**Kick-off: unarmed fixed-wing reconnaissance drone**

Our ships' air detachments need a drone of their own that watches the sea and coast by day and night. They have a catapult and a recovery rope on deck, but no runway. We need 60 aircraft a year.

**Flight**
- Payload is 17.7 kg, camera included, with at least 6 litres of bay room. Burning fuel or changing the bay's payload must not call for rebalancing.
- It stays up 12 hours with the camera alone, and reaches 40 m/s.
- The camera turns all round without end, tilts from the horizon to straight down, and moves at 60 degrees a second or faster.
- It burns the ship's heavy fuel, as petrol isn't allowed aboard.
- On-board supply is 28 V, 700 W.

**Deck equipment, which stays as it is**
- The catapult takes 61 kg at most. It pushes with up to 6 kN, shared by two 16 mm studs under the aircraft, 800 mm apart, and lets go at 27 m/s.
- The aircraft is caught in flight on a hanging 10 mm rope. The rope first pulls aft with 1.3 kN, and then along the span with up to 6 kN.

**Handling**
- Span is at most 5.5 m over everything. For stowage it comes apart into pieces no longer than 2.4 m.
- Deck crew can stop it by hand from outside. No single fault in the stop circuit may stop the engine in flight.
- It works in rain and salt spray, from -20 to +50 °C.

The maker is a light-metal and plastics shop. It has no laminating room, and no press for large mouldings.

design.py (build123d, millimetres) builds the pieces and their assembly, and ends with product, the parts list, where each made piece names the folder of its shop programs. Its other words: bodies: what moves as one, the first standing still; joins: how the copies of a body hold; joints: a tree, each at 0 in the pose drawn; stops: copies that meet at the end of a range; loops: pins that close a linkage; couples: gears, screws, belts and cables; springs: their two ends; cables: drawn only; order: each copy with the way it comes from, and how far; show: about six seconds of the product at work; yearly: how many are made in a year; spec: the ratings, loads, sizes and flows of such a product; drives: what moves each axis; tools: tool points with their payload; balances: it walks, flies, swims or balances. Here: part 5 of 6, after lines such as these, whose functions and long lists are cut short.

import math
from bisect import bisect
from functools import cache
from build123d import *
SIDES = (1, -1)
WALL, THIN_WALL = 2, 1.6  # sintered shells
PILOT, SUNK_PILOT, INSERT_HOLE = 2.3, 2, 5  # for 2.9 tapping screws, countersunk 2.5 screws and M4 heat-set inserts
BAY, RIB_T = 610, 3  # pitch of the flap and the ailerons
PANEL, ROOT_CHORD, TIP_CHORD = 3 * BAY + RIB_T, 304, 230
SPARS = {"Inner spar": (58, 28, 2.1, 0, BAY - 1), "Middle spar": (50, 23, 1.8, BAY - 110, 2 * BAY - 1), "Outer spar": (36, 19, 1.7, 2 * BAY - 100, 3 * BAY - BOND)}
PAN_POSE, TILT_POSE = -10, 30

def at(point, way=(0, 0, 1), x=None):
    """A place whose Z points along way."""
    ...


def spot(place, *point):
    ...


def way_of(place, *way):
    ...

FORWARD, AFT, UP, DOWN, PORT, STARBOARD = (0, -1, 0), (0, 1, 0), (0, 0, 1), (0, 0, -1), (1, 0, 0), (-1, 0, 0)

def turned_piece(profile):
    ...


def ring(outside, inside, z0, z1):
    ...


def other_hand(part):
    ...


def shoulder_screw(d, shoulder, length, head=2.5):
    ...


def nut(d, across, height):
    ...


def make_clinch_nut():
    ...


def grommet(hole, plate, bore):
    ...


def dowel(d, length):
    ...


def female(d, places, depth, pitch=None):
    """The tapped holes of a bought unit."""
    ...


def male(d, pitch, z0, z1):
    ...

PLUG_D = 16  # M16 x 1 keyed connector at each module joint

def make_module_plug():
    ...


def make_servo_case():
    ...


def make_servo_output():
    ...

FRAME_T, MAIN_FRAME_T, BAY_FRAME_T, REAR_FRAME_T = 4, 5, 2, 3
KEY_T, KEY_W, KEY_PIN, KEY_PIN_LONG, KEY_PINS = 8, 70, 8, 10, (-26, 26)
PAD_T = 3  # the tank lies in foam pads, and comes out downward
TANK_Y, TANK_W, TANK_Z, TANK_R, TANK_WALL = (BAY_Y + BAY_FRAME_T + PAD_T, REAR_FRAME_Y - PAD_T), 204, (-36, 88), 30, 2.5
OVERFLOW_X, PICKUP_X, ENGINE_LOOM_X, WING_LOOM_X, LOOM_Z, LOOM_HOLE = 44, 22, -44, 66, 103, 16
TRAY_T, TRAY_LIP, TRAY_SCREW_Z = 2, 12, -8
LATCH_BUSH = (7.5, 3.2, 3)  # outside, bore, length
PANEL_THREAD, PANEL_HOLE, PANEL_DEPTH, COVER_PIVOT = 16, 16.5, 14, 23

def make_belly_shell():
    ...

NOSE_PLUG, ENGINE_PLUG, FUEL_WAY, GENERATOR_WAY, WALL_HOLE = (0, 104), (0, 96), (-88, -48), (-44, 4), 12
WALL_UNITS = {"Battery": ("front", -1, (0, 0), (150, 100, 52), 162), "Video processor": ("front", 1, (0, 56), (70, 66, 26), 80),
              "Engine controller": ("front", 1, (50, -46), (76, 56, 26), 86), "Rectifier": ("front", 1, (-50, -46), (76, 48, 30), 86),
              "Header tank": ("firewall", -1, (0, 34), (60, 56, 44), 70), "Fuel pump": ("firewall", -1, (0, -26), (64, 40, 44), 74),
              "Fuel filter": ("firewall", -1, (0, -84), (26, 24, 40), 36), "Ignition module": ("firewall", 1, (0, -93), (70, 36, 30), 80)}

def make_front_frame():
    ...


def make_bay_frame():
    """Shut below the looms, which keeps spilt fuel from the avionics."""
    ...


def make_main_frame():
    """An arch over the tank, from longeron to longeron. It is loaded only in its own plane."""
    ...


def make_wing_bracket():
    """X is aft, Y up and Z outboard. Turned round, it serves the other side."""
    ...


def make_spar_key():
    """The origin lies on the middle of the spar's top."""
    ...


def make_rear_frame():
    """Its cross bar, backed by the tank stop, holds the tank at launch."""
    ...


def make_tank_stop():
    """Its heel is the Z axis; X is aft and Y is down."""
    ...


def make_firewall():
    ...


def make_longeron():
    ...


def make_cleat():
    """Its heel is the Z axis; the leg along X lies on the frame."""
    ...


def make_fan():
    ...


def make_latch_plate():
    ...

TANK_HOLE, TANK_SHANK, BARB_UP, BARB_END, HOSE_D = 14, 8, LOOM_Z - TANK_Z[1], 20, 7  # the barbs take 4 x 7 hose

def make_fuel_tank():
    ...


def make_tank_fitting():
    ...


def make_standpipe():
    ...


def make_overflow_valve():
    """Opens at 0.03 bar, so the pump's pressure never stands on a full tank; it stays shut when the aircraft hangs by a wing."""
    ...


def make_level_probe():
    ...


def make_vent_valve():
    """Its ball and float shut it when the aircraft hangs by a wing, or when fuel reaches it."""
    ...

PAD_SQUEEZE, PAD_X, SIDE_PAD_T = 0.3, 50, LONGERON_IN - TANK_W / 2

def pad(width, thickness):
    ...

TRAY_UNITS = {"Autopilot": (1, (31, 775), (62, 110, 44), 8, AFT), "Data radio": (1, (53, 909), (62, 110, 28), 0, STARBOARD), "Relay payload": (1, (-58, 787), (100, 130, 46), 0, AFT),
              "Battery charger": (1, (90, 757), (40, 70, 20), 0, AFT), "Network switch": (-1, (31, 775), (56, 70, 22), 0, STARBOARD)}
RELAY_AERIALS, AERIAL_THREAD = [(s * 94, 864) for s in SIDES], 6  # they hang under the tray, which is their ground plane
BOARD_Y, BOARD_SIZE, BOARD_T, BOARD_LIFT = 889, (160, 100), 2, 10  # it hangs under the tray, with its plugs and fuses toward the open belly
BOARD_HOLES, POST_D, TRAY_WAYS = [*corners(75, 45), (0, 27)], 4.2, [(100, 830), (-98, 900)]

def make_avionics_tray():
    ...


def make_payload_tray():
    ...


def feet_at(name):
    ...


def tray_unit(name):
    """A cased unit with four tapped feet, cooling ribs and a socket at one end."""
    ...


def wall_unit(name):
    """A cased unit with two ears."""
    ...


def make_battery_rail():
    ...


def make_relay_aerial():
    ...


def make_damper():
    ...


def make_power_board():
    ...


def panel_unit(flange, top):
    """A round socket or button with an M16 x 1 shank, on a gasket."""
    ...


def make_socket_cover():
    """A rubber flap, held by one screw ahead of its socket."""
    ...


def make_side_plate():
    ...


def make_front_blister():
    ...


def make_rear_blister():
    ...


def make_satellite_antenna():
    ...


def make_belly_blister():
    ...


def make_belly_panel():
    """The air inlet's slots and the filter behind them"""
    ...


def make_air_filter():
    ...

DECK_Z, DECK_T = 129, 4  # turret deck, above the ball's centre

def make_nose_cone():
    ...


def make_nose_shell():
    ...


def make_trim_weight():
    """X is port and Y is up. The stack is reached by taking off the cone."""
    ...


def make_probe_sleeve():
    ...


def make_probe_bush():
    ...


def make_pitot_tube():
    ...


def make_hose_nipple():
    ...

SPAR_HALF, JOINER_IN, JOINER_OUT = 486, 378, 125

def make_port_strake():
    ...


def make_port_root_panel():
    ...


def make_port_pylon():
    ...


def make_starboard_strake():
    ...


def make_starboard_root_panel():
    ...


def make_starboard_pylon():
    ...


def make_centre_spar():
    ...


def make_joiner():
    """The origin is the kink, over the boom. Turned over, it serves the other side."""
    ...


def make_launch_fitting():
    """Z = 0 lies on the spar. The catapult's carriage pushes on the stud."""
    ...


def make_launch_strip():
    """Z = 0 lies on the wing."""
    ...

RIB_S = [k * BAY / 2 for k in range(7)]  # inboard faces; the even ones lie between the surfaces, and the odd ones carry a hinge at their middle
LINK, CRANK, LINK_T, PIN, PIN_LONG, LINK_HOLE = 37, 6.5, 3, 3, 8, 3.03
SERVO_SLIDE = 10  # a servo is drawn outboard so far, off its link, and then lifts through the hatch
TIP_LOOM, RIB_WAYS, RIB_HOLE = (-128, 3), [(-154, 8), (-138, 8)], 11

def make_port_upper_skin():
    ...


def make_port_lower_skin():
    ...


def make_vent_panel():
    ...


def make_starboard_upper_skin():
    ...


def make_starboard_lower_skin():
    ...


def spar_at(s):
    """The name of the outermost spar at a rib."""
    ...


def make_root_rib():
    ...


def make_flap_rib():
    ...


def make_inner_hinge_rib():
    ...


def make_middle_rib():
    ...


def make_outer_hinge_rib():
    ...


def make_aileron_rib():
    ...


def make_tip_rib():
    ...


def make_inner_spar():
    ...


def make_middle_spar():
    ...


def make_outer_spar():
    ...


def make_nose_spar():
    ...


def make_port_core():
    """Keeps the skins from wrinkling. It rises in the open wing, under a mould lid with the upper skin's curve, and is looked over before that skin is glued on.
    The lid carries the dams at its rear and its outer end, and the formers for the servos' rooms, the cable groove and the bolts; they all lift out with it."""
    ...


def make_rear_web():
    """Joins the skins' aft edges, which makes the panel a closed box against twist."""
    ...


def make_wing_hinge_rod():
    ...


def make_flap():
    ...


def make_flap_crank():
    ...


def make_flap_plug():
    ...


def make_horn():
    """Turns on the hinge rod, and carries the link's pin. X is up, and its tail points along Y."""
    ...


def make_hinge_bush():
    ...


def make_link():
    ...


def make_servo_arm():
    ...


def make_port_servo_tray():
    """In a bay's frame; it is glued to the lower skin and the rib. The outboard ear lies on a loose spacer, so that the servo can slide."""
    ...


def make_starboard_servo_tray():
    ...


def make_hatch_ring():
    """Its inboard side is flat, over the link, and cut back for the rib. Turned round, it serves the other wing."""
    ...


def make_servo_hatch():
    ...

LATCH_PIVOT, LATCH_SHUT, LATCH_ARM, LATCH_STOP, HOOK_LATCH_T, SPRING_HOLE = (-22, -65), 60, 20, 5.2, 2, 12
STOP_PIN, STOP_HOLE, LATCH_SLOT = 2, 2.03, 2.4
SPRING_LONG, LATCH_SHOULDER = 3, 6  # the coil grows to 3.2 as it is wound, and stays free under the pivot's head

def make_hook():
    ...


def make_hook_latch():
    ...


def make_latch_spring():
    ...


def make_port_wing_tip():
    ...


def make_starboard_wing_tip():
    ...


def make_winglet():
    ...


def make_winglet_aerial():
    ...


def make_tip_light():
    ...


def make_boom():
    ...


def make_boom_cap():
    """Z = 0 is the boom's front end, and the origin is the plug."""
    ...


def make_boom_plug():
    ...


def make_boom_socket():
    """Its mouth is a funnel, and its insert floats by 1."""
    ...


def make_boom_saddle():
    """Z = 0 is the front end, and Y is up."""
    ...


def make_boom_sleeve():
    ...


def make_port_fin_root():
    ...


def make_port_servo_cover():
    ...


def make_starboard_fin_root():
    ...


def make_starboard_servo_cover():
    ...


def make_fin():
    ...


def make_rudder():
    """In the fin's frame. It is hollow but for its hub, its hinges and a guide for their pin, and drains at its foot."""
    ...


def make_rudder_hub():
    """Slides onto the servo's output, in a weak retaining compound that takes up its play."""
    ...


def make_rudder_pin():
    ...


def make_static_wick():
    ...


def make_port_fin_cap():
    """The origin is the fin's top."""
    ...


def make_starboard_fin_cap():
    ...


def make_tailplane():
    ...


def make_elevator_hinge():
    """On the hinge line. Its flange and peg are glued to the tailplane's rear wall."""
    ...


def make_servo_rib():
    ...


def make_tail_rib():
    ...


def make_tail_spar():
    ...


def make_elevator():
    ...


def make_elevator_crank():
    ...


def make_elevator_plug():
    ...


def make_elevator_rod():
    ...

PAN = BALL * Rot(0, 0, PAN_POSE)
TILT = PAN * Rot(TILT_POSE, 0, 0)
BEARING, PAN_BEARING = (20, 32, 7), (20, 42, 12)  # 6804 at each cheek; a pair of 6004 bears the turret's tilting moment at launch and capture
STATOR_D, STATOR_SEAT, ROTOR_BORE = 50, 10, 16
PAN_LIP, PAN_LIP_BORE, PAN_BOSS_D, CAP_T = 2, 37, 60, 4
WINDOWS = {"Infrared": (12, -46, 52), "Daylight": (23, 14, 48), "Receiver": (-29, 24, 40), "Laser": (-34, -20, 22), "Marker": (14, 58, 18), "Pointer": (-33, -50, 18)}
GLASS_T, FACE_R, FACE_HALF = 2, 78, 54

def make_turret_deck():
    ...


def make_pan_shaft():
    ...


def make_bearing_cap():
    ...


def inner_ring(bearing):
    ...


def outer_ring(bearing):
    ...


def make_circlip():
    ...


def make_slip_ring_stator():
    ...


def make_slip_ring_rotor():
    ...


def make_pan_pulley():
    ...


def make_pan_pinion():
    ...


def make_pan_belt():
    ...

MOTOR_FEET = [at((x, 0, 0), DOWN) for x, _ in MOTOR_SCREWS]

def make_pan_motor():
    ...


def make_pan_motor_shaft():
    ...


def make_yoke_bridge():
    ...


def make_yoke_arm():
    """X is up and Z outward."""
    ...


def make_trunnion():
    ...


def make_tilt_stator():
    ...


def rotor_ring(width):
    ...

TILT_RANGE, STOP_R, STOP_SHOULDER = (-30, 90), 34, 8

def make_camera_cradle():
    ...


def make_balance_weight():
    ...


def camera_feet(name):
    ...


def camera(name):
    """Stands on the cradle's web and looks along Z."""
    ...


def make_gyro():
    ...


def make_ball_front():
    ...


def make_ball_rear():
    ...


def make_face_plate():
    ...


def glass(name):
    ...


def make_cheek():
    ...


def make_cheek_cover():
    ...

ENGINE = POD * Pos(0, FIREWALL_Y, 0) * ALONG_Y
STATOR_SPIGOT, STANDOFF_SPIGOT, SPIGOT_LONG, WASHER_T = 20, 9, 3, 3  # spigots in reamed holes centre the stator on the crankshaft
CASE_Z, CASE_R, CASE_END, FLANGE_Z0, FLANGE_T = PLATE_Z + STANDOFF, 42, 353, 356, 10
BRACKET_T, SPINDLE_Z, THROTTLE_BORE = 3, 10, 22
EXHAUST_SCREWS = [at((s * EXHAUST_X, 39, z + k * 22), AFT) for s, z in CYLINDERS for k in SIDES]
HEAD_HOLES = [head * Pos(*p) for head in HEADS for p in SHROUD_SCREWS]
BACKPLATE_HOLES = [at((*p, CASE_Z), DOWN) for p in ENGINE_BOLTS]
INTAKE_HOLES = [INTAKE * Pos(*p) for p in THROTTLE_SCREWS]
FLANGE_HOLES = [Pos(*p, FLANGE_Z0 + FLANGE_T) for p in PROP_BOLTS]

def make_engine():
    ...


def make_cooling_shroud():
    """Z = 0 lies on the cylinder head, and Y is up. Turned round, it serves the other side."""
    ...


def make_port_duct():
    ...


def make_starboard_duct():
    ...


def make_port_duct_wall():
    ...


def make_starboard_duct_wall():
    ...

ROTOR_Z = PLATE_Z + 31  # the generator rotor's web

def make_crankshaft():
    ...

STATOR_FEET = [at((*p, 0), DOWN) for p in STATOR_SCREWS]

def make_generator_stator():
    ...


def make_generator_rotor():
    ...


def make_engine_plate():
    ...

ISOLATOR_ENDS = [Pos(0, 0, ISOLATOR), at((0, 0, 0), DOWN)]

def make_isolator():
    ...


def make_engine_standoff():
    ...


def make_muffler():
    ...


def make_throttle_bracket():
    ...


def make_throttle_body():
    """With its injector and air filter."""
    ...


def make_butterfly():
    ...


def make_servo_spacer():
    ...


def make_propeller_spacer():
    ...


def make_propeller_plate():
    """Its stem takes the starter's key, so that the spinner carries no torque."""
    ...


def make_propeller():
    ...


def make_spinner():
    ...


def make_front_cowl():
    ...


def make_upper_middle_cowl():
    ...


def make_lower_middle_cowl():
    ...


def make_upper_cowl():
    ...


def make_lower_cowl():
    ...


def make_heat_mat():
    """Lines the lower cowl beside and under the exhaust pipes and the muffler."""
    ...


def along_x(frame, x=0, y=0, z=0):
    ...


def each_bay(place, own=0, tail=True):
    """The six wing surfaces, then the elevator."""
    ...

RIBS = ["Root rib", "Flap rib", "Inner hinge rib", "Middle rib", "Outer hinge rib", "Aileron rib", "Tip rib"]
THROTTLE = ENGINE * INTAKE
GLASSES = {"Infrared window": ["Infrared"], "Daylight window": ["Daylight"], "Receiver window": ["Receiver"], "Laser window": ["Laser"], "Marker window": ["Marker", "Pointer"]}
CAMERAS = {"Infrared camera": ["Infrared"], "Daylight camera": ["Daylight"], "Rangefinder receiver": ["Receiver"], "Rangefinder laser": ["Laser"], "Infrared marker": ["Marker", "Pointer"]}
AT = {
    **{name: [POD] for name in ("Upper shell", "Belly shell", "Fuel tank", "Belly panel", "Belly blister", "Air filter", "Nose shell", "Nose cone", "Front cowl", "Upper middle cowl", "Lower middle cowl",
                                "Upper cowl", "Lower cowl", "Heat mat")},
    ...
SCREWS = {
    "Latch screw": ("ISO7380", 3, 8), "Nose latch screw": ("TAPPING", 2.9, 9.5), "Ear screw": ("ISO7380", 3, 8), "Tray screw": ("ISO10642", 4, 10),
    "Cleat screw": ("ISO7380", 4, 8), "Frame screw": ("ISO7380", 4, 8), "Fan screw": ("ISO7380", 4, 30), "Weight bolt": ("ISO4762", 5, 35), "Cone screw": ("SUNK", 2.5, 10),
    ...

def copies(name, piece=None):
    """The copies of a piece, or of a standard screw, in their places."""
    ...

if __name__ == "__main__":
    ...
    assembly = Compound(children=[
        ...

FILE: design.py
        AT["Belly shell"][0] * make_belly_shell(),  # Belly shell-1
        AT["Fuel tank"][0] * make_fuel_tank(),  # Fuel tank-1
        AT["Belly panel"][0] * make_belly_panel(),  # Belly panel-1
        AT["Belly blister"][0] * make_belly_blister(),  # Belly blister-1
        AT["Air filter"][0] * make_air_filter(),  # Air filter-1
        AT["Nose shell"][0] * make_nose_shell(),  # Nose shell-1
        AT["Nose cone"][0] * make_nose_cone(),  # Nose cone-1
        AT["Front cowl"][0] * make_front_cowl(),  # Front cowl-1
        AT["Upper middle cowl"][0] * make_upper_middle_cowl(),  # Upper middle cowl-1
        AT["Lower middle cowl"][0] * make_lower_middle_cowl(),  # Lower middle cowl-1
        AT["Upper cowl"][0] * make_upper_cowl(),  # Upper cowl-1
        AT["Lower cowl"][0] * make_lower_cowl(),  # Lower cowl-1
        AT["Heat mat"][0] * make_heat_mat(),  # Heat mat-1
        AT["Port strake"][0] * make_port_strake(),  # Port strake-1
        AT["Port root panel"][0] * make_port_root_panel(),  # Port root panel-1
        AT["Port pylon"][0] * make_port_pylon(),  # Port pylon-1
        AT["Port upper skin"][0] * make_port_upper_skin(),  # Port upper skin-1
        AT["Port lower skin"][0] * make_port_lower_skin(),  # Port lower skin-1
        AT["Vent panel"][0] * make_vent_panel(),  # Vent panel-1
        AT["Port core"][0] * make_port_core(),  # Port core-1
        AT["Port wing tip"][0] * make_port_wing_tip(),  # Port wing tip-1
        AT["Port fin root"][0] * make_port_fin_root(),  # Port fin root-1
        AT["Port servo cover"][0] * make_port_servo_cover(),  # Port servo cover-1
        AT["Port fin cap"][0] * make_port_fin_cap(),  # Port fin cap-1
        AT["Starboard strake"][0] * make_starboard_strake(),  # Starboard strake-1
        AT["Starboard root panel"][0] * make_starboard_root_panel(),  # Starboard root panel-1
        AT["Starboard pylon"][0] * make_starboard_pylon(),  # Starboard pylon-1
        AT["Starboard upper skin"][0] * make_starboard_upper_skin(),  # Starboard upper skin-1
        AT["Starboard lower skin"][0] * make_starboard_lower_skin(),  # Starboard lower skin-1
        AT["Starboard core"][0] * other_hand(make_port_core()),  # Starboard core-1
        AT["Starboard wing tip"][0] * make_starboard_wing_tip(),  # Starboard wing tip-1
        AT["Starboard fin root"][0] * make_starboard_fin_root(),  # Starboard fin root-1
        AT["Starboard servo cover"][0] * make_starboard_servo_cover(),  # Starboard servo cover-1
        AT["Starboard fin cap"][0] * make_starboard_fin_cap(),  # Starboard fin cap-1
        AT["Front frame"][0] * make_front_frame(),  # Front frame-1
        AT["Bay frame"][0] * make_bay_frame(),  # Bay frame-1
        AT["Main frame"][0] * make_main_frame(),  # Main frame-1
        AT["Rear frame"][0] * make_rear_frame(),  # Rear frame-1
        AT["Firewall"][0] * make_firewall(),  # Firewall-1
        *copies("Longeron", make_longeron()),  # Longeron
        *copies("Cleat", make_cleat()),  # Cleat
        *copies("Cleat screw"),  # Cleat screw
        *copies("Frame screw"),  # Frame screw
        AT["Tank stop"][0] * make_tank_stop(),  # Tank stop-1
        *copies("Stop screw"),  # Stop screw
        *copies("Wing bracket", make_wing_bracket()),  # Wing bracket
        *copies("Bracket screw"),  # Bracket screw
        AT["Spar key"][0] * make_spar_key(),  # Spar key-1
        *copies("Key pin", dowel(KEY_PIN, KEY_PIN_LONG)),  # Key pin
        *copies("Arch screw"),  # Arch screw
        *copies("Latch bush", turned_piece(ring(*LATCH_BUSH[:2], -LATCH_BUSH[2], 0))),  # Latch bush
        *copies("Latch plate", make_latch_plate()),  # Latch plate
        *copies("Latch screw"),  # Latch screw
        *copies("Nose latch screw"),  # Nose latch screw
        AT["Tank fitting"][0] * make_tank_fitting(),  # Tank fitting-1
        AT["Standpipe"][0] * make_standpipe(),  # Standpipe-1
        AT["Vent valve"][0] * make_vent_valve(),  # Vent valve-1
        AT["Overflow valve"][0] * make_overflow_valve(),  # Overflow valve-1
        AT["Level probe"][0] * make_level_probe(),  # Level probe-1
        *copies("Tank bushing", grommet(TANK_HOLE, TANK_WALL, TANK_SHANK)),  # Tank bushing
        *copies("Tank pad", pad(8, PAD_T)),  # Tank pad
        *copies("Side pad", pad(14, SIDE_PAD_T)),  # Side pad
        *copies("Grommet", grommet(WALL_HOLE, FRAME_T, HOSE_D)),  # Grommet
        *copies("Bay grommet", grommet(LOOM_HOLE, BAY_FRAME_T, 13)),  # Bay grommet
        *copies("Frame grommet", grommet(LOOM_HOLE, REAR_FRAME_T, 13)),  # Frame grommet
        *copies("Long grommet", grommet(LOOM_HOLE, MAIN_FRAME_T, 13)),  # Long grommet
        *copies("Rib grommet", grommet(RIB_HOLE, RIB_T, 8)),  # Rib grommet
        *copies("Spray grommet", grommet(WALL_HOLE, WALL, 9)),  # Spray grommet
        *copies("Module plug", make_module_plug()),  # Module plug
        AT["Engine controller"][0] * wall_unit("Engine controller"),  # Engine controller-1
        AT["Rectifier"][0] * wall_unit("Rectifier"),  # Rectifier-1
        AT["Fuel pump"][0] * wall_unit("Fuel pump"),  # Fuel pump-1
        AT["Fuel filter"][0] * wall_unit("Fuel filter"),  # Fuel filter-1
        AT["Header tank"][0] * wall_unit("Header tank"),  # Header tank-1
        AT["Ignition module"][0] * wall_unit("Ignition module"),  # Ignition module-1
        AT["Battery"][0] * wall_unit("Battery"),  # Battery-1
        *copies("Battery rail", make_battery_rail()),  # Battery rail
        *copies("Battery screw"),  # Battery screw
        AT["Video processor"][0] * wall_unit("Video processor"),  # Video processor-1
        *copies("Ear screw"),  # Ear screw
        AT["Fan"][0] * make_fan(),  # Fan-1
        *copies("Fan screw"),  # Fan screw
        *copies("Fan nut", make_clinch_nut()),  # Fan nut
        AT["Avionics tray"][0] * make_avionics_tray(),  # Avionics tray-1
        AT["Payload tray"][0] * make_payload_tray(),  # Payload tray-1
        *copies("Tray screw"),  # Tray screw
        *copies("Tray nut", make_clinch_nut()),  # Tray nut
        *copies("Payload nut", make_clinch_nut()),  # Payload nut
        AT["Autopilot"][0] * tray_unit("Autopilot"),  # Autopilot-1
        AT["Data radio"][0] * tray_unit("Data radio"),  # Data radio-1
        AT["Network switch"][0] * tray_unit("Network switch"),  # Network switch-1
        AT["Battery charger"][0] * tray_unit("Battery charger"),  # Battery charger-1
        AT["Relay payload"][0] * tray_unit("Relay payload"),  # Relay payload-1
        *copies("Relay aerial", make_relay_aerial()),  # Relay aerial
        *copies("Aerial nut", nut(AERIAL_THREAD, 10, 3)),  # Aerial nut
        *copies("Damper", make_damper()),  # Damper
        *copies("Damper screw"),  # Damper screw
        *copies("Unit screw"),  # Unit screw
        AT["Power board"][0] * make_power_board(),  # Power board-1
        *copies("Board post", turned_piece(ring(POST_D, 3, 0, TRAY_T + BOARD_LIFT))),  # Board post
        *copies("Board screw"),  # Board screw
        AT["Ground socket"][0] * panel_unit(20, 2.2),  # Ground socket-1
        AT["Data socket"][0] * panel_unit(20, 2.2),  # Data socket-1
        AT["Payload socket"][0] * panel_unit(20, 2.2),  # Payload socket-1
        AT["Fuel coupling"][0] * panel_unit(20, 2.2),  # Fuel coupling-1
        AT["Stop button"][0] * panel_unit(19, 4),  # Stop button-1
        *copies("Panel nut", nut(PANEL_THREAD, 19, 3)),  # Panel nut
        *copies("Socket cover", make_socket_cover()),  # Socket cover
        *copies("Cover pivot"),  # Cover pivot
        *copies("Cover nut", nut(3, 5.5, 4)),  # Cover nut
        AT["Side plate"][0] * make_side_plate(),  # Side plate-1
        AT["Front blister"][0] * make_front_blister(),  # Front blister-1
        AT["Rear blister"][0] * make_rear_blister(),  # Rear blister-1
        *copies("Satellite antenna", make_satellite_antenna()),  # Satellite antenna
        *copies("Belly screw"),  # Belly screw
        *copies("Nose insert", turned_piece(ring(INSERT_HOLE, 4, -8, 0))),  # Nose insert
        *copies("Nose stud", shoulder_screw(4, FRAME_T + 0.1, 8)),  # Nose stud
        *copies("Nose screw"),  # Nose screw
        *copies("Trim weight", make_trim_weight()),  # Trim weight
        *copies("Weight insert", turned_piece(ring(INSERT_HOLE + 1, 5, -8, 0))),  # Weight insert
        *copies("Weight bolt"),  # Weight bolt
        *copies("Cone screw"),  # Cone screw
        AT["Probe sleeve"][0] * make_probe_sleeve(),  # Probe sleeve-1
        AT["Probe bush"][0] * make_probe_bush(),  # Probe bush-1
        AT["Pitot tube"][0] * make_pitot_tube(),  # Pitot tube-1
        *copies("Hose nipple", make_hose_nipple()),  # Hose nipple
        AT["Centre spar"][0] * make_centre_spar(),  # Centre spar-1
        *copies("Joiner", make_joiner()),  # Joiner
        *copies("Launch fitting", make_launch_fitting()),  # Launch fitting
        *copies("Launch bolt"),  # Launch bolt
        *copies("Launch strip", make_launch_strip()),  # Launch strip
        *copies("Strip screw"),  # Strip screw
        *copies("Root rib", make_root_rib()),  # Root rib
        *copies("Flap rib", make_flap_rib()),  # Flap rib
        *copies("Inner hinge rib", make_inner_hinge_rib()),  # Inner hinge rib
        *copies("Middle rib", make_middle_rib()),  # Middle rib
        *copies("Outer hinge rib", make_outer_hinge_rib()),  # Outer hinge rib
        *copies("Aileron rib", make_aileron_rib()),  # Aileron rib
        *copies("Tip rib", make_tip_rib()),  # Tip rib
        *copies("Inner spar", make_inner_spar()),  # Inner spar
        *copies("Middle spar", make_middle_spar()),  # Middle spar
        *copies("Outer spar", make_outer_spar()),  # Outer spar
        *copies("Nose spar", make_nose_spar()),  # Nose spar
        *copies("Wing hinge rod", make_wing_hinge_rod()),  # Wing hinge rod
        *copies("Wing bolt"),  # Wing bolt
        *copies("Rear web", make_rear_web()),  # Rear web
        *copies("Flap", make_flap()),  # Flap
        *copies("Flap crank", make_flap_crank()),  # Flap crank
        *copies("Flap plug", make_flap_plug()),  # Flap plug
        *copies("Horn", make_horn()),  # Horn
        *copies("Crank pin", dowel(PIN, PIN_LONG)),  # Crank pin
        *copies("Arm pin", dowel(PIN, PIN_LONG)),  # Arm pin
        *copies("Link", make_link()),  # Link
        *copies("Servo arm", make_servo_arm()),  # Servo arm
        *copies("Servo", make_servo_case()),  # Servo
        *copies("Servo output", make_servo_output()),  # Servo output
        *copies("Port servo tray", make_port_servo_tray()),  # Port servo tray
        *copies("Starboard servo tray", make_starboard_servo_tray()),  # Starboard servo tray
        *copies("Servo screw"),  # Servo screw
        *copies("Spacer screw"),  # Spacer screw
        *copies("Hatch ring", make_hatch_ring()),  # Hatch ring
        *copies("Servo hatch", make_servo_hatch()),  # Servo hatch
        *copies("Hatch screw"),  # Hatch screw
        *copies("Hook", make_hook()),  # Hook
        *copies("Hook bolt"),  # Hook bolt
        *copies("Hook latch", make_hook_latch()),  # Hook latch
        *copies("Latch pivot", shoulder_screw(3, LATCH_SHOULDER, 6)),  # Latch pivot
        *copies("Latch stop", dowel(STOP_PIN, 12)),  # Latch stop
        AT["Port latch spring"][0] * make_latch_spring(),  # Port latch spring-1
        AT["Starboard latch spring"][0] * other_hand(make_latch_spring()),  # Starboard latch spring-1
        *copies("Tip screw"),  # Tip screw
        *copies("Winglet", make_winglet()),  # Winglet
        *copies("Winglet aerial", make_winglet_aerial()),  # Winglet aerial
        AT["Port light"][0] * make_tip_light(),  # Port light-1
        AT["Starboard light"][0] * make_tip_light(),  # Starboard light-1
        *copies("Light screw"),  # Light screw
        *copies("Boom", make_boom()),  # Boom
        *copies("Boom bolt"),  # Boom bolt
        *copies("Boom sleeve", make_boom_sleeve()),  # Boom sleeve
        *copies("Boom saddle", make_boom_saddle()),  # Boom saddle
        *copies("Boom cap", make_boom_cap()),  # Boom cap
        *copies("Boom plug", make_boom_plug()),  # Boom plug
        *copies("Boom socket", make_boom_socket()),  # Boom socket
        *copies("Fin bolt"),  # Fin bolt
        *copies("Fin insert", turned_piece(ring(INSERT_HOLE, 4, -8, 0))),  # Fin insert
        *copies("Fin", make_fin()),  # Fin
        *copies("Rudder", make_rudder()),  # Rudder
        *copies("Rudder hub", make_rudder_hub()),  # Rudder hub
        *copies("Rudder pin", make_rudder_pin()),  # Rudder pin
        *copies("Fin screw"),  # Fin screw
        *copies("Rudder servo screw"),  # Rudder servo screw
        *copies("Static wick", make_static_wick()),  # Static wick
        AT["Tailplane"][0] * make_tailplane(),  # Tailplane-1
        AT["Servo rib"][0] * make_servo_rib(),  # Servo rib-1
        AT["Tail rib"][0] * make_tail_rib(),  # Tail rib-1
        AT["Tail spar"][0] * make_tail_spar(),  # Tail spar-1
        AT["Elevator"][0] * make_elevator(),  # Elevator-1
        AT["Elevator crank"][0] * make_elevator_crank(),  # Elevator crank-1
        AT["Elevator plug"][0] * make_elevator_plug(),  # Elevator plug-1
        AT["Elevator rod"][0] * make_elevator_rod(),  # Elevator rod-1
        *copies("Elevator hinge", make_elevator_hinge()),  # Elevator hinge
        *copies("Rib screw"),  # Rib screw
        *copies("Cap screw"),  # Cap screw
        AT["Turret deck"][0] * make_turret_deck(),  # Turret deck-1
        *copies("Deck screw"),  # Deck screw
        AT["Pan shaft"][0] * make_pan_shaft(),  # Pan shaft-1
        AT["Circlip"][0] * make_circlip(),  # Circlip-1
        *copies("Pan outer ring", outer_ring(PAN_BEARING)),  # Pan outer ring
        *copies("Pan inner ring", inner_ring(PAN_BEARING)),  # Pan inner ring
        *copies("Outer ring", outer_ring(BEARING)),  # Outer ring
        *copies("Inner ring", inner_ring(BEARING)),  # Inner ring
        AT["Bearing cap"][0] * make_bearing_cap(),  # Bearing cap-1
        AT["Slip ring"][0] * make_slip_ring_stator(),  # Slip ring-1
        AT["Slip ring rotor"][0] * make_slip_ring_rotor(),  # Slip ring rotor-1
        *copies("Slip ring screw"),  # Slip ring screw
        AT["Pan pulley"][0] * make_pan_pulley(),  # Pan pulley-1
        *copies("Pulley screw"),  # Pulley screw
        AT["Pan pinion"][0] * make_pan_pinion(),  # Pan pinion-1
        AT["Pan belt"][0] * make_pan_belt(),  # Pan belt-1
        AT["Pan motor"][0] * make_pan_motor(),  # Pan motor-1
        AT["Pan motor shaft"][0] * make_pan_motor_shaft(),  # Pan motor shaft-1
        *copies("Motor screw"),  # Motor screw
        AT["Yoke bridge"][0] * make_yoke_bridge(),  # Yoke bridge-1
        *copies("Yoke arm", make_yoke_arm()),  # Yoke arm
        *copies("Arm screw"),  # Arm screw
        *copies("Trunnion", make_trunnion()),  # Trunnion
        *copies("Trunnion screw"),  # Trunnion screw
        AT["Encoder stator"][0] * turned_piece(ring(STATOR_D - 0.06, 30, 0, 7)),  # Encoder stator-1
        AT["Encoder rotor"][0] * rotor_ring(7),  # Encoder rotor-1
        AT["Tilt stator"][0] * make_tilt_stator(),  # Tilt stator-1
        AT["Tilt rotor"][0] * rotor_ring(13),  # Tilt rotor-1
        AT["Camera cradle"][0] * make_camera_cradle(),  # Camera cradle-1

        AT["Ball front"][0] * make_ball_front(),  # Ball front-1
        AT["Ball rear"][0] * make_ball_rear(),  # Ball rear-1
        *copies("Shell screw"),  # Shell screw
        AT["Infrared camera"][0] * camera("Infrared"),  # Infrared camera-1
        AT["Daylight camera"][0] * camera("Daylight"),  # Daylight camera-1
        AT["Rangefinder receiver"][0] * camera("Receiver"),  # Rangefinder receiver-1
        AT["Rangefinder laser"][0] * camera("Laser"),  # Rangefinder laser-1
        *copies("Infrared marker", camera("Marker")),  # Infrared marker
        *copies("Camera screw"),  # Camera screw
        *copies("Balance weight", make_balance_weight()),  # Balance weight
        *copies("Balance screw"),  # Balance screw
        *copies("Tilt stop", shoulder_screw(3, STOP_SHOULDER, 4)),  # Tilt stop
        AT["Gyro"][0] * make_gyro(),  # Gyro-1
        *copies("Gyro screw"),  # Gyro screw
        AT["Face plate"][0] * make_face_plate(),  # Face plate-1
        AT["Infrared window"][0] * glass("Infrared"),  # Infrared window-1
        AT["Daylight window"][0] * glass("Daylight"),  # Daylight window-1
        AT["Receiver window"][0] * glass("Receiver"),  # Receiver window-1
        AT["Laser window"][0] * glass("Laser"),  # Laser window-1
        *copies("Marker window", glass("Marker")),  # Marker window
        *copies("Cheek", make_cheek()),  # Cheek
        *copies("Cheek cover", make_cheek_cover()),  # Cheek cover
        *copies("Cheek screw"),  # Cheek screw
        *copies("Cover screw"),  # Cover screw
        AT["Engine"][0] * make_engine(),  # Engine-1
        AT["Muffler"][0] * make_muffler(),  # Muffler-1
        *copies("Muffler screw"),  # Muffler screw
        *copies("Cooling shroud", make_cooling_shroud()),  # Cooling shroud
        *copies("Shroud screw"),  # Shroud screw
        AT["Port duct"][0] * make_port_duct(),  # Port duct-1
        AT["Starboard duct"][0] * make_starboard_duct(),  # Starboard duct-1
        AT["Port duct wall"][0] * make_port_duct_wall(),  # Port duct wall-1
        AT["Starboard duct wall"][0] * make_starboard_duct_wall(),  # Starboard duct wall-1
        AT["Crankshaft"][0] * make_crankshaft(),  # Crankshaft-1
        AT["Generator rotor"][0] * make_generator_rotor(),  # Generator rotor-1
        AT["Rotor nut"][0] * nut(12, 18, 6),  # Rotor nut-1
        AT["Generator stator"][0] * make_generator_stator(),  # Generator stator-1
        *copies("Stator screw"),  # Stator screw
        AT["Engine plate"][0] * make_engine_plate(),  # Engine plate-1
        *copies("Isolator", make_isolator()),  # Isolator
        *copies("Isolator screw"),  # Isolator screw
        *copies("Engine standoff", make_engine_standoff()),  # Engine standoff
        *copies("Engine washer", turned_piece(ring(14, 6.4, 0, WASHER_T))),  # Engine washer
        *copies("Engine bolt"),  # Engine bolt
        AT["Throttle bracket"][0] * make_throttle_bracket(),  # Throttle bracket-1
        AT["Throttle body"][0] * make_throttle_body(),  # Throttle body-1
        AT["Butterfly"][0] * make_butterfly(),  # Butterfly-1
        *copies("Throttle screw"),  # Throttle screw
        *copies("Servo spacer", make_servo_spacer()),  # Servo spacer
        *copies("Throttle servo screw"),  # Throttle servo screw
        AT["Propeller spacer"][0] * make_propeller_spacer(),  # Propeller spacer-1
        AT["Propeller"][0] * make_propeller(),  # Propeller-1
        AT["Propeller plate"][0] * make_propeller_plate(),  # Propeller plate-1
        *copies("Propeller bolt"),  # Propeller bolt
        AT["Spinner"][0] * make_spinner(),  # Spinner-1
        *copies("Spinner screw"),  # Spinner screw
        *copies("Cowl bolt"),  # Cowl bolt
        *copies("Cowl screw"),  # Cowl screw
        *copies("Hinge bush", make_hinge_bush()),  # Hinge bush
    ])


# ================================================================ The product
def one(name, index=0):
    return f"{name}-{index + 1}"


def every(*names):
    return [one(name, k) for name in names for k in range(len(AT[name]))]


def some(name, indices):
    return [one(name, k) for k in indices]


def xyz(vector):
    return [round(v, 4) for v in Vector(vector)]


def made(material, finish, *names):
    return {name: {"folder": name.lower().replace(" ", "_"), "material": material, "finish": finish} for name in names}


def bought(what, grams, finish="black plastic", material="aluminium 6061-T6", **more):
    return {"bought": what, "grams": grams, "finish": finish, "material": material, **more}


STRONG_BOLTS = ("Bracket screw", "Arch screw", "Launch bolt", "Wing bolt", "Hook bolt", "Boom bolt", "Engine bolt", "Isolator screw", "Propeller bolt")  # class 10.9; the others are A2-70


def standard(name):
    kind, d, length = SCREWS[name]
    if kind == "SUNK":
        return bought(f"countersunk thread-forming screw {d} x {length}", 0.4, "stainless steel", "stainless steel 304", threads=male(d, -1.1, -1.25, -length))
    if kind == "FORMING":
        return bought(f"pan-head thread-forming screw for plastics {d} x {length}", 0.8, "stainless steel", "stainless steel 304", threads=male(d, -1.3, 0, -length))
    return {"bought": f"TAPPING {d}x{length}" if kind == "TAPPING" else f"{kind} M{d}x{length}", "finish": "zinc steel" if name in STRONG_BOLTS else "stainless steel"}


GREY, ALLOY, HARD_ALLOY, STAINLESS = "#646c75 paint", "aluminium 6061-T6", "aluminium 7075-T6", "stainless steel 304"
HANDS = ("Port", "Starboard")
sided = lambda *names: [f"{hand} {name}" for name in names for hand in HANDS]
SERVO = "brushless flat servo 14 mm, 28 V, 300:1 steel spur gears, magnetic encoder, CAN, IP67, 1.5 N m, 4.5 at stall"
ENGINE_UNIT = "heavy-fuel two-stroke boxer engine 100 cc, 6 kW at 7000 rpm, with crank sensor"
UNITS = {"Autopilot": ("autopilot with inertial unit, magnetometer, air-data and satellite receivers, 28 V 8 W", 330), "Data radio": ("command and video radio 28 V 30 W", 300),
         "Video processor": ("video processor 28 V 12 W", 170), "Network switch": ("Ethernet switch 28 V 3 W", 90),
         "Battery": ("lithium-ion battery 7S 25.9 V 7 Ah 35 A in a metal case, with protection, thermistor and enable input", 1350),
         "Battery charger": ("lithium-ion charger 7S, 28 V in, 2 A to 29.0 V, with a backup switch of 35 A that puts the battery on the bus under 26.5 V", 70),
         "Relay payload": ("radio relay and ship identification receiver 28 V 60 W", 750),
         "Engine controller": ("engine controller with injector driver and ignition trigger 28 V 20 W", 210), "Rectifier": ("three-phase rectifier and regulator 28 V 25 A", 260),
         "Ignition module": ("twin-coil capacitor-discharge ignition 28 V 10 W, 20 kV, with screened leads", 140),
         "Fuel pump": ("fuel pump with pressure regulator 28 V 15 W, 3 bar", 190), "Fuel filter": ("fuel filter 10 micron", 40),
         "Header tank": ("header tank 0.1 l with felt air trap", 35)}
OPTICS = {"Infrared camera": ("cooled mid-wave infrared camera with folded zoom, 2 to 25 degrees, 28 V 10 W", 760), "Daylight camera": ("daylight zoom camera, 1.1 to 25 degrees, 28 V 4 W", 420),
          "Rangefinder receiver": ("eye-safe laser rangefinder, receiver", 120), "Rangefinder laser": ("eye-safe laser rangefinder, transmitter 2 W", 50), "Infrared marker": ("infrared marker module", 30)}

PIECES = {
    **made("PC", GREY, *sided("upper skin", "lower skin"), "Flap", "Tailplane", "Elevator"),
    **made("PPSU", GREY.replace("paint", "plastic"), "Upper shell", "Belly shell", "Upper cowl", "Lower cowl"),  # heavy fuel doesn't crack them, and they stay stiff beside the hot engine
    **made("PA12", GREY, "Belly panel", "Nose shell", "Nose cone", "Front cowl", "Upper middle cowl", "Lower middle cowl", "Front blister", "Rear blister", "Belly blister",
           *sided("strake", "root panel", "pylon", "wing tip", "fin root", "servo cover", "fin cap"), "Flap crank", "Flap plug", "Servo hatch", "Winglet", "Boom sleeve", "Fin", "Rudder",
           "Servo rib", "Tail rib", "Elevator crank", "Elevator plug", "Elevator hinge", "Ball front", "Ball rear", "Cheek", "Cheek cover", "Spinner"),
    **made("PA12", "white plastic", *sided("servo tray"), "Hatch ring", "Boom cap"), **made("PC", "clear", "Rear web"), **made("PA6", "#d8d2b8 plastic", "Fuel tank"),
    **made(ALLOY, "aluminium", "Front frame", "Bay frame", "Main frame", "Rear frame", "Firewall", "Longeron", "Cleat", "Tank stop", *RIBS, "Boom saddle", "Tail spar", "Launch strip", "Turret deck",
           "Bearing cap", "Yoke bridge", "Yoke arm", "Engine plate", "Engine standoff", "Throttle bracket", "Servo spacer", "Propeller spacer", "Propeller plate"),
    **made(ALLOY, GREY, "Boom"), **made("aluminium 5052-H32", GREY, "Vent panel"), **made(ALLOY, "#c9cbc8 paint", "Face plate"), **made("aluminium 5052-H32", "#8a9097 paint", "Latch plate", "Side plate"),
    **made("aluminium 5052-H32", "aluminium", "Avionics tray", "Payload tray", "Camera cradle", "Cooling shroud", *sided("duct", "duct wall")),
    **made(HARD_ALLOY, "aluminium", "Centre spar", "Wing bracket", "Spar key", *SPARS, "Nose spar", "Joiner", "Launch fitting", "Horn", "Servo arm", "Rudder hub", "Pan shaft", "Trunnion"),
    **made(HARD_ALLOY, "#55585c paint", "Hook"),
    **made(STAINLESS, "stainless steel", "Probe sleeve", "Probe bush", "Pitot tube", "Hose nipple", "Wing hinge rod", "Rudder pin", "Elevator rod", "Link", "Hook latch"),
    **made("brass C360", "brass", "Hinge bush", "Balance weight"), **made("mild steel S235", "zinc steel", "Trim weight"), **made("FR4", "green plastic", "Power board"),
    **made("bakelite", "#5a3a22 plastic", "Battery rail"),
    **{name: standard(name) for name in SCREWS},
    **{name: bought(*UNITS[name], "black paint", threads=female(3, feet_at(name), 8)) for name in TRAY_UNITS},
    **{name: bought(*UNITS[name], "#2d3b55 paint" if name == "Battery" else "black paint") for name in WALL_UNITS},
    **{name: bought(*OPTICS[name], "black paint", threads=female(3, camera_feet(windows[0]), 7)) for name, windows in CAMERAS.items()},
    **{name: bought(f"coated {'germanium' if name[0] == 'I' else 'glass'} window {WINDOWS[w[0]][2]} x {GLASS_T}", round(WINDOWS[w[0]][2] ** 2 / 220), "#0c0f14 plastic", "glass")
       for name, w in GLASSES.items()},
    **{name: {"bought": "BEARING 6804"} for name in ("Outer ring", "Inner ring")}, **{name: {"bought": "BEARING 6004"} for name in ("Pan outer ring", "Pan inner ring")},
    **{name: {"bought": "INSERT M4x8"} for name in ("Nose insert", "Fin insert")}, "Weight insert": {"bought": "INSERT M5x8"},
    **{name: {"bought": "CLINCH M4"} for name in ("Fan nut", "Tray nut", "Payload nut")}, "Aerial nut": {"bought": "ISO4035 M6"},
    "Engine washer": bought(f"hardened washer 6.4 x 14 x {WASHER_T}", 3, "zinc steel", "steel C45"),
    **{name: bought(f"hardened dowel pin ISO 8734 {PIN} x {PIN_LONG}", 0.4, "steel", "bearing steel 100Cr6") for name in ("Crank pin", "Arm pin")},
    "Latch stop": {"bought": "ISO2338 2x12"}, "Key pin": bought(f"hardened dowel pin ISO 8734 {KEY_PIN} x {KEY_PIN_LONG}", 3.8, "steel", "bearing steel 100Cr6"),
    "Latch bush": bought("rubber bush with bonded steel sleeve {1} x {0} x {2}".format(*LATCH_BUSH), 0.3, "black rubber", "rubber EPDM"),
    "Servo": bought(SERVO, 66, "#8c1d1d paint"), "Servo output": bought(SERVO, 4, "steel", "steel C45"),
    **{name: bought("push-in tank elbow with dip tube, barb for 4 mm hose", 9, "aluminium") for name in ("Tank fitting", "Standpipe")},
    "Overflow valve": bought("push-in tank relief valve, 0.03 bar at 3 l/min, barb for 6 mm hose", 8, "aluminium"), "Level probe": bought("push-in capacitive fuel level probe 120 mm, 5 V", 12, "aluminium"),
    "Vent valve": bought("push-in tank vent with float and roll-over valve, barb for 4 mm hose", 8, "aluminium"),
    "Tank bushing": bought("tank bushing 8 x 14 x 2.5", 1, "black rubber", "rubber FKM"),
    **{name: bought(f"foam rubber pad 40 x {size}, self-adhesive", grams, "black rubber", "foam") for name, size, grams in (("Tank pad", "8 x 3", 0.3), ("Side pad", "14 x 16", 2))},
    **{name: bought("two-part polyurethane foam, 40 g/l", 175, "#d9c98f plastic", "foam") for name in sided("core")},
    "Fan": bought("fan 60 x 25, 28 V 6 W, 70 m3/h, IP68", 85, "black plastic", "PBT-GF30"), "Air filter": bought("water-repellent filter foam 84 x 84 x 6", 2, "black rubber", "foam"),
    "Relay aerial": bought("stub antenna 55 mm with bulkhead thread M6", 12, threads=male(AERIAL_THREAD, 1, 0, -8)),
    "Cover nut": {"bought": "ISO10511 M3"}, "Socket cover": bought("rubber dust cap with tab", 3, "black rubber", "rubber NBR"),
    "Panel nut": bought("panel nut M16 x 1", 2.5, "steel", "brass C360", threads=female(PANEL_THREAD, [Pos(0, 0, 3)], 3, 1)),
    "Heat mat": bought("aluminised ceramic-fibre heat shield 1.5 mm, self-adhesive", 50, "aluminium", "felt"),
    **{name: bought(f"rubber grommet {size}", grams, "black rubber", "rubber NBR")
       for name, size, grams in (("Grommet", "7 x 12 x 4", 0.8), ("Frame grommet", "13 x 16 x 3", 0.7), ("Long grommet", "13 x 16 x 5", 0.9), ("Rib grommet", "8 x 11 x 3", 0.4),
                                 ("Bay grommet", "13 x 16 x 2", 0.6), ("Spray grommet", "9 x 12 x 2", 0.4))},
    "Module plug": bought("keyed circular connector M16, plug and socket, with two 28 V 13 A contacts, twelve for signals and one coaxial", 20, "steel", threads=male(PLUG_D, 1, 0, -5)),
    **{name: bought("sealed blind-mate connector 9 mm, plug and floating socket, with two 28 V 5 A contacts and four for signals", grams, "steel")
       for name, grams in (("Boom plug", 4), ("Boom socket", 6))},
    "Damper": bought("rubber bobbin mount 10 x 8, M3", 2, "black rubber", "rubber NR", threads=male(3, 0.5, 8, 14) + female(3, [at((0, 0, 0), DOWN)], 5)),
    "Board post": {"bought": f"STANDOFF M3x{TRAY_T + BOARD_LIFT}"},
    **{name: bought(what, grams, finish, threads=male(PANEL_THREAD, 1, 0, -PANEL_DEPTH)) for name, what, grams, finish in (
        ("Ground socket", "ground power and safety plug socket M16, 28 V 20 A", 12, "black plastic"), ("Fuel coupling", "dry-break fuel coupling M16", 12, "steel"),
        ("Data socket", "sealed Ethernet socket M16", 10, "black plastic"), ("Payload socket", "payload socket M16, with two 28 V 13 A contacts and Ethernet", 12, "steel"),
        ("Stop button", "sealed latching stop button M16, changeover contact, 28 V 5 A", 10, "steel"))},
    "Satellite antenna": bought("active satellite patch antenna", 20, "white plastic"),
    "Winglet aerial": bought("whip antenna 110 mm", 8), "Static wick": bought("static discharge wick", 4, "dark grey plastic"),
    "Port light": bought("LED position and strobe light, red, 28 V 4 W", 35, "#e0584a plastic", "PC"),
    "Starboard light": bought("LED position and strobe light, green, 28 V 4 W", 35, "#4f9a78 plastic", "PC"),
    **{name: bought(f"shoulder screw {d + 1} x {shoulder}, M{d}", grams, "stainless steel", STAINLESS, threads=male(d, pitch, 0, -length))
       for name, d, pitch, shoulder, length, grams in (("Latch pivot", 3, 0.5, LATCH_SHOULDER, 6, 1.6), ("Tilt stop", 3, 0.5, STOP_SHOULDER, 4, 1.7), ("Nose stud", 4, 0.7, FRAME_T, 8, 2.3))},
    **{f"{hand} latch spring": bought(f"torsion spring 0.6 x 5.2, 4 coils, {wound}-hand, 20 degrees of preload", 0.2, "stainless steel", "stainless spring steel 301", flexible=True)
       for hand, wound in zip(HANDS, ("right", "left"))},
    "Circlip": bought("circlip DIN 471 20 x 1.2", 1.3, "blackened steel", "spring steel", flexible=True),
    **{name: bought("capsule slip ring, 24 ways, with absolute encoder", grams) for name, grams in (("Slip ring", 22), ("Slip ring rotor", 10))},
    "Pan pulley": bought("GT2 pulley, 72 teeth", 30, "aluminium"), "Pan pinion": bought("GT2 pulley, 18 teeth, D bore 5", 3, "aluminium"),
    "Pan belt": bought("GT2 toothed belt 280 x 6", 3, "black rubber", "rubber CR"),
    "Pan motor": bought("brushless gimbal motor 35 x 22 with driver, 28 V 20 W, 0.1 N m, 0.25 peak", 80, "black paint", threads=female(3, MOTOR_FEET, 6)),
    "Pan motor shaft": bought("brushless gimbal motor 35 x 22 with driver, 28 V 20 W, 0.1 N m, 0.25 peak", 6, "steel", "steel C45"),
    **{name: bought("frameless brushless torque motor 50 x 13 with driver, 28 V 40 W, 0.3 N m, 0.9 peak", grams, finish, "steel C45") for name, grams, finish in (("Tilt stator", 75, "copper"), ("Tilt rotor", 30, "steel"))},
    **{name: bought("hollow absolute encoder 50 mm, 19 bit", grams) for name, grams in (("Encoder stator", 14), ("Encoder rotor", 8))},
    "Gyro": bought("three-axis rate gyro with camera hub, 28 V 2 W", 25, "black paint"),
    "Engine": bought(ENGINE_UNIT, 2700, "aluminium", "aluminium A356", threads=female(6, [p * Pos(0, 0, -SPIGOT_LONG - 0.5) for p in BACKPLATE_HOLES], 8.5) + female(4, INTAKE_HOLES + EXHAUST_SCREWS, 12)
                     + female(4, HEAD_HOLES, 8)),
    "Crankshaft": bought(ENGINE_UNIT, 900, "steel", "alloy steel 42CrMo4",
                         threads=female(5, FLANGE_HOLES, FLANGE_T) + male(12, 1.75, ROTOR_Z, ROTOR_Z - 9)),
    "Generator stator": bought("permanent-magnet generator 90 mm, 750 W", 515, "copper", "steel C45", threads=female(4, STATOR_FEET, 10)),
    "Generator rotor": bought("permanent-magnet generator 90 mm, 750 W", 430, "blackened steel", "steel C45"),
    "Rotor nut": {"bought": "ISO4035 M12"},
    "Isolator": bought("rubber engine mount 25 x 20, M6, with snubber", 22, "black rubber", "rubber NR", threads=female(6, ISOLATOR_ENDS, 9)),
    "Muffler": bought("twin-inlet muffler", 560, "stainless steel", STAINLESS),
    **{name: bought("throttle body 22 mm with injector and air filter", grams, finish) for name, grams, finish in (("Throttle body", 130, "black paint"), ("Butterfly", 8, "brass"))},
    "Propeller": bought("carbon pusher propeller 26 x 19", 280, "#7c8085 paint", "PA6-GF30"),
}

# ---- Bodies and joints
SURFACES = [f"{hand.lower()} {name}" for hand in HANDS for name in ("flap", "inner aileron", "outer aileron")] + ["elevator"]
RUDDERS, LATCHES = ([f"{hand.lower()} {name}" for hand in HANDS] for name in ("rudder", "hook latch"))
SURFACE_PIECES = [[one(name, k) for name in ("Flap", "Flap crank", "Flap plug")] for k in range(6)] + [every("Elevator", "Elevator crank", "Elevator plug")]
BODIES = {
    "airframe": [],
    "yoke": every("Pan shaft", "Circlip", "Slip ring rotor", "Pan pulley", "Pulley screw", "Yoke bridge", "Yoke arm", "Arm screw", "Encoder stator", "Tilt stator", "Cheek", "Cheek cover",
                  "Cheek screw", "Cover screw", "Pan inner ring", "Outer ring"),
    "pan rotor": every("Pan motor shaft", "Pan pinion"),
    "ball": every("Trunnion", "Trunnion screw", "Encoder rotor", "Tilt rotor", "Camera cradle", "Ball front", "Ball rear", "Shell screw", *CAMERAS, "Camera screw", "Gyro", "Gyro screw",
                  "Face plate", *GLASSES, "Inner ring", "Balance weight", "Balance screw", "Tilt stop") + every("Rib grommet")[-1:],
    "propeller": every("Crankshaft", "Generator rotor", "Rotor nut", "Propeller spacer", "Propeller", "Propeller plate", "Propeller bolt", "Spinner", "Spinner screw"),
    "throttle": [one("Butterfly"), one("Servo output", 9)],
    **{name: [*SURFACE_PIECES[k], one("Horn", k), one("Crank pin", k)] for k, name in enumerate(SURFACES)},
    **{f"{name} link": [one("Link", k)] for k, name in enumerate(SURFACES)},
    **{f"{name} arm": [one("Servo output", k), one("Servo arm", k), one("Arm pin", k)] for k, name in enumerate(SURFACES)},
    **{name: [one("Rudder", k), one("Rudder hub", k), one("Servo output", 7 + k)] for k, name in enumerate(RUDDERS)},
    **{name: [one("Hook latch", k)] for k, name in enumerate(LATCHES)},
}


def hinge(name, moves, place, on="airframe", **more):
    """About the Z of a place."""
    return {"name": name, "type": "hinge", "on": on, "moves": moves, "at": xyz(spot(place)), "axis": [round(v, 7) for v in way_of(place)], **more}


HINGES, SERVO_AXES = each_bay(at((0, 0, 0), PORT)), each_bay(at((6, -LINK, 0), PORT))
JOINTS = [
    hinge("pan", "yoke", PAN * Pos(0, 0, DECK_Z + PAN_LIP + PAN_BEARING[2])), hinge("pan motor", "pan rotor", AT["Pan motor"][0]),
    hinge("tilt", "ball", TILT * at((0, 0, 0), PORT), "yoke", range=[end - TILT_POSE for end in TILT_RANGE]),
    hinge("propeller", "propeller", ENGINE * at((0, 0, CASE_END / 2 + 50), DOWN)), hinge("throttle", "throttle", along_x(THROTTLE, z=SPINDLE_Z), range=[0, 80]),
    *[hinge(name, name, HINGES[k], range=[-25, 25] if name == "elevator" else [-20, 20]) for k, name in enumerate(SURFACES)],
    *[hinge(f"{name} link", f"{name} link", AT["Crank pin"][k], name) for k, name in enumerate(SURFACES)],
    *[hinge(f"{name} servo", f"{name} arm", SERVO_AXES[k]) for k, name in enumerate(SURFACES)],
    *[hinge(name, name, AT["Rudder pin"][k], range=[-25, 25]) for k, name in enumerate(RUDDERS)],
    *[hinge(name, name, AT["Latch pivot"][k], range=sorted((0, -SIDES[k] * LATCH_SHUT))) for k, name in enumerate(LATCHES)],
]


def servo_drive(joint, index):
    return {"joint": joint, "by": [one("Servo", index), one("Servo output", index)], "rated": 1.5, "peak": 4.5, "speed": 200, "brake": False}


DRIVES = [
    {"joint": "pan", "by": every("Pan motor", "Pan motor shaft"), "rated": 0.38, "peak": 0.9, "speed": 90, "brake": False},
    {"joint": "tilt", "by": every("Tilt stator", "Tilt rotor"), "rated": 0.3, "peak": 0.9, "speed": 90, "brake": False},
    {"joint": "propeller", "by": every("Engine", "Crankshaft"), "rated": 8, "peak": 8.6, "speed": 42000, "brake": False},
    *[servo_drive(name, k) for k, name in enumerate([*SURFACES, *RUDDERS, "throttle"])],
]


# ---- Joins
def pairs(a, b, how="glue"):
    """Joins copy to copy; a single copy is joined to each of the others."""
    a, b = (every(n) if isinstance(n, str) else n for n in (a, b))
    count = max(len(a), len(b))
    return [[a[k * len(a) // count], b[k * len(b) // count], how] for k in range(count)]


FRAMES = ["Front frame", "Bay frame", "Main frame", "Rear frame", "Firewall"]
handed = lambda name: every(*sided(name))
JOINS = [
    *pairs(every(*FRAMES, "Longeron", "Side plate", "Front blister", "Rear blister") + handed("strake") + handed("root panel"), "Upper shell"),
    *[join for frame in FRAMES[1:4] for join in pairs("Longeron", frame)],
    *pairs("Wing bracket", "Longeron"), *pairs(every("Wing bracket", "Spar key"), "Centre spar"), *pairs("Key pin", "Spar key", "press"),
    *pairs(every("Tank pad", "Side pad"), "Fuel tank"), *pairs("Air filter", "Belly panel"), *pairs("Belly blister", "Belly shell"), *pairs("Vent panel", "Port lower skin"),
    *pairs("Heat mat", "Lower cowl"), *pairs("Battery rail", "Front frame"),
    *[[one(f"{hand} duct"), other, "weld"] for k, hand in enumerate(HANDS) for other in (one("Cooling shroud", k), one(f"{hand} duct wall"))],
    *pairs("Fan nut", "Bay frame", "press"), *pairs("Board post", "Avionics tray", "press"), *pairs("Payload nut", "Payload tray", "press"),
    *[[nut, one("Avionics tray" if k % 5 < 2 else "Payload tray"), "press"] for k, nut in enumerate(every("Tray nut"))],
    *pairs("Satellite antenna", every("Front blister", "Rear blister")),
    *pairs(every("Probe sleeve", "Pitot tube") + [one("Hose nipple", 1)], "Nose cone"), *pairs("Probe bush", "Probe sleeve"), *pairs([one("Probe bush"), one("Hose nipple")], "Pitot tube"),
    *pairs(every("Nose insert", "Weight insert"), "Nose shell", "press"), *pairs("Fin insert", handed("fin root"), "press"),  # knurled, and set with heat
    *pairs(handed("strake"), handed("root panel")), *pairs(handed("pylon"), handed("root panel")), *pairs(handed("pylon") + handed("root panel") + every("Joiner"), "Centre spar"),
    *[join for s, name in zip(RIB_S, RIBS) for other in (spar_at(s), handed("upper skin"), handed("lower skin")) for join in pairs(name, other)],
    *[join for name in RIBS[1:6] for join in pairs(name, "Nose spar")], *pairs("Middle spar", "Inner spar"), *pairs("Outer spar", "Middle spar"),
    *[join for name in ("Rear web", "Nose spar", handed("core")) for skin in ("upper skin", "lower skin") for join in pairs(name, handed(skin))],
    *pairs(handed("upper skin"), handed("lower skin")), *pairs(handed("servo tray"), handed("lower skin")), *pairs("Hatch ring", handed("upper skin")),
    *pairs(handed("servo tray"), [one(name, k) for k in (0, 1) for name in RIBS[:6:2]]),
    *[[plug, pieces[0], "glue"] for pieces in SURFACE_PIECES for plug in pieces[1:]], *pairs("Horn", [pieces[1] for pieces in SURFACE_PIECES]), *pairs("Crank pin", "Horn", "press"),
    *pairs("Arm pin", "Servo arm", "press"), *pairs("Servo arm", some("Servo output", range(7)), "press"), *pairs("Latch stop", "Hook"),
    *pairs("Hinge bush", handed("fin cap")), *pairs("Elevator hinge", "Tailplane"),
    *pairs("Winglet", handed("wing tip")), *pairs("Winglet aerial", handed("wing tip")), *pairs("Rudder hub", "Rudder"), *pairs("Rudder hub", some("Servo output", (7, 8))),
    *pairs("Boom sleeve", "Boom"), *pairs("Boom saddle", "Boom"), *pairs("Boom cap", "Boom"), *pairs("Boom plug", "Boom cap"), *pairs("Boom socket", handed("pylon")),
    *pairs("Static wick", handed("fin root")), *pairs("Rudder pin", "Fin"), *pairs(handed("fin cap"), "Fin"),
    *pairs(every("Tailplane", "Tail spar"), "Tail rib"),
    *pairs("Elevator rod", [one("Hinge bush")]),  # a drop of weak retaining compound; the rod is driven out for service
    *pairs("Pan outer ring", "Turret deck", "press"), *pairs("Pan inner ring", "Pan shaft", "press"), *pairs("Outer ring", "Yoke arm", "press"), *pairs("Inner ring", "Trunnion", "press"),
    *pairs("Slip ring rotor", "Pan shaft"), *pairs("Pan pinion", "Pan motor shaft"),
    *pairs(every("Encoder stator", "Tilt stator"), "Yoke arm"), *pairs(every("Encoder rotor", "Tilt rotor"), "Trunnion"),
    *pairs(every("Face plate", "Ball rear"), "Ball front"), *pairs(every(*GLASSES), "Face plate"),
]


# ---- Order of assembly
def put(names, way=None, travel=0, **more):
    names = [names] if isinstance(names, str) else names
    names = [copy for name in names for copy in (every(name) if name in AT else [name])]
    return [{"put": names, **({"from": [round(v, 7) for v in Vector(way).normalized()], "travel": travel} if way else {}), **more}]


def seat(name, indices=None, travel=None, sense=1):
    """Each copy goes in along its own Z; those that point the same way go in one step."""
    groups = {}
    for k in range(len(AT[name])) if indices is None else indices:
        way = way_of(AT[name][k]) * sense
        groups.setdefault(tuple(round(v, 3) + 0 for v in way), (way, []))[1].append(one(name, k))
    return [step for way, names in groups.values() for step in put(names, way, travel or SCREWS[name][2] + 6)]


def group(name, steps_in_group, way=None, travel=0, **more):
    return [{"group": name, "steps": steps_in_group}, *put("@" + name, way, travel, **more)]


def surface_steps(k, out):
    body, crank, plug = SURFACE_PIECES[k]
    horn = put(one("Horn", k)) + put(one("Crank pin", k), -out, 10)
    return put(body) + put(crank, -out, 20) + put(plug, out, 20) + group(f"{SURFACES[k]} horn", horn, -out, 12)


def servo_steps(k, out):
    return put([one("Servo", k), one("Servo output", k)]) + put(one("Servo arm", k), -out, 8) + put(one("Arm pin", k), -out, 10)


def wing_steps(k):
    hand, frame = HANDS[k], AT[f"{HANDS[k]} upper skin"][0]
    out, aft, up = way_of(frame, SIDES[k], 0, 0), way_of(frame, 0, 1, 0), way_of(frame)
    bays, frames = range(3 * k, 3 * k + 3), each_bay(Pos())
    ribs = [step for r in (1, 0) for step in put(one(RIBS[r], k), -out, RIB_S[r] + 10)] + [step for r in range(2, 7) for step in put(one(RIBS[r], k), out, PANEL - RIB_S[r] + 10)]
    work = put(one("Inner spar", k)) + put(one("Middle spar", k), out, 120) + put(one("Outer spar", k), out, 110) + ribs + put(one("Nose spar", k), -aft, 30)
    work += put(some("Rear web", bays), way_of(frames[3 * k], 0, 1, 0), 100)
    work += put(some("Rib grommet", range(10 * k, 10 * k + 10)), path=[xyz(out * -10), xyz(up * 50)]) + put(f"{hand} lower skin", -up, 40)
    for b in bays:
        work += put(one(f"{hand} servo tray", b % 3), path=[xyz(way_of(frames[b]) * 3), xyz(out * 3), xyz(up * 40)])
    work += put(f"{hand} core", in_place="poured")
    for b in bays:
        work += group(SURFACES[b], surface_steps(b, out) + put(one("Link", b), -out, 8), way_of(frames[b], 0, 1, 0), 70)
    work += put(one("Wing hinge rod", k), out, PANEL + 10) + put(one("Module plug", 2 + k), -out, 20)
    work += group(f"{hand} wing top", put(f"{hand} upper skin") + put(some("Hatch ring", bays), -up, 40), up, 50)
    for b in bays:
        lift = xyz(way_of(frames[b], 0, -4, 50))
        work += group(f"{SURFACES[b]} servo", servo_steps(b, out), path=[xyz(out * SERVO_SLIDE), lift]) + put(one("Servo spacer", 2 + b), path=[xyz(out * 8), lift])
    work += seat("Servo screw", bays, 45) + seat("Spacer screw", bays, 45) + put(some("Servo hatch", bays), up, 10) + seat("Hatch screw", range(6 * k, 6 * k + 6))
    hook = put(one("Hook", k)) + seat("Latch stop", [k], 14)
    hook += [step for name in (one("Hook latch", k), f"{hand} latch spring") for step in put(name, way_of(AT["Latch pivot"][k]), 12)] + seat("Latch pivot", [k], 14)
    work += group(f"{hand} hook", hook, out, 80) + seat("Hook bolt", (2 * k, 2 * k + 1), 25)
    tip = put(f"{hand} wing tip") + seat("Winglet aerial", [k], 50) + put(one("Winglet", k), way_of(AT["Winglet aerial"][k]), 130) + seat(f"{hand} light", travel=10) + seat("Light screw", [k])
    work += group(f"{hand} tip", tip, out, 50) + seat("Tip screw", (2 * k, 2 * k + 1), 50)
    return group(f"{hand} wing", work, out, JOINER_OUT + 20) + seat("Wing bolt", (2 * k, 2 * k + 1), 30)


def centre_steps(k):
    hand, out = HANDS[k], Vector(SIDES[k], 0, 0)
    work = put(f"{hand} strake", out, 120)
    work += group(f"{hand} pylon", put(f"{hand} pylon") + put(one("Boom socket", k), AFT, 300), out, 80) + put(one("Joiner", k), out, 190)
    work += put(one("Launch fitting", k), DOWN, 20) + seat("Launch bolt", [k]) + put(one("Launch strip", k), DOWN, 10) + seat("Strip screw", (2 * k, 2 * k + 1))
    boom = put(one("Boom", k)) + put(one("Boom saddle", k), FORWARD, 70)
    boom += group(f"{hand} boom cap", put(one("Boom cap", k)) + put(one("Boom plug", k), AFT, 30), FORWARD, 15)
    work += group(f"{hand} boom", boom, AFT, 290)
    return work + seat("Boom bolt", (2 * k, 2 * k + 1), 65) + put(one("Boom sleeve", k), AFT, 200)
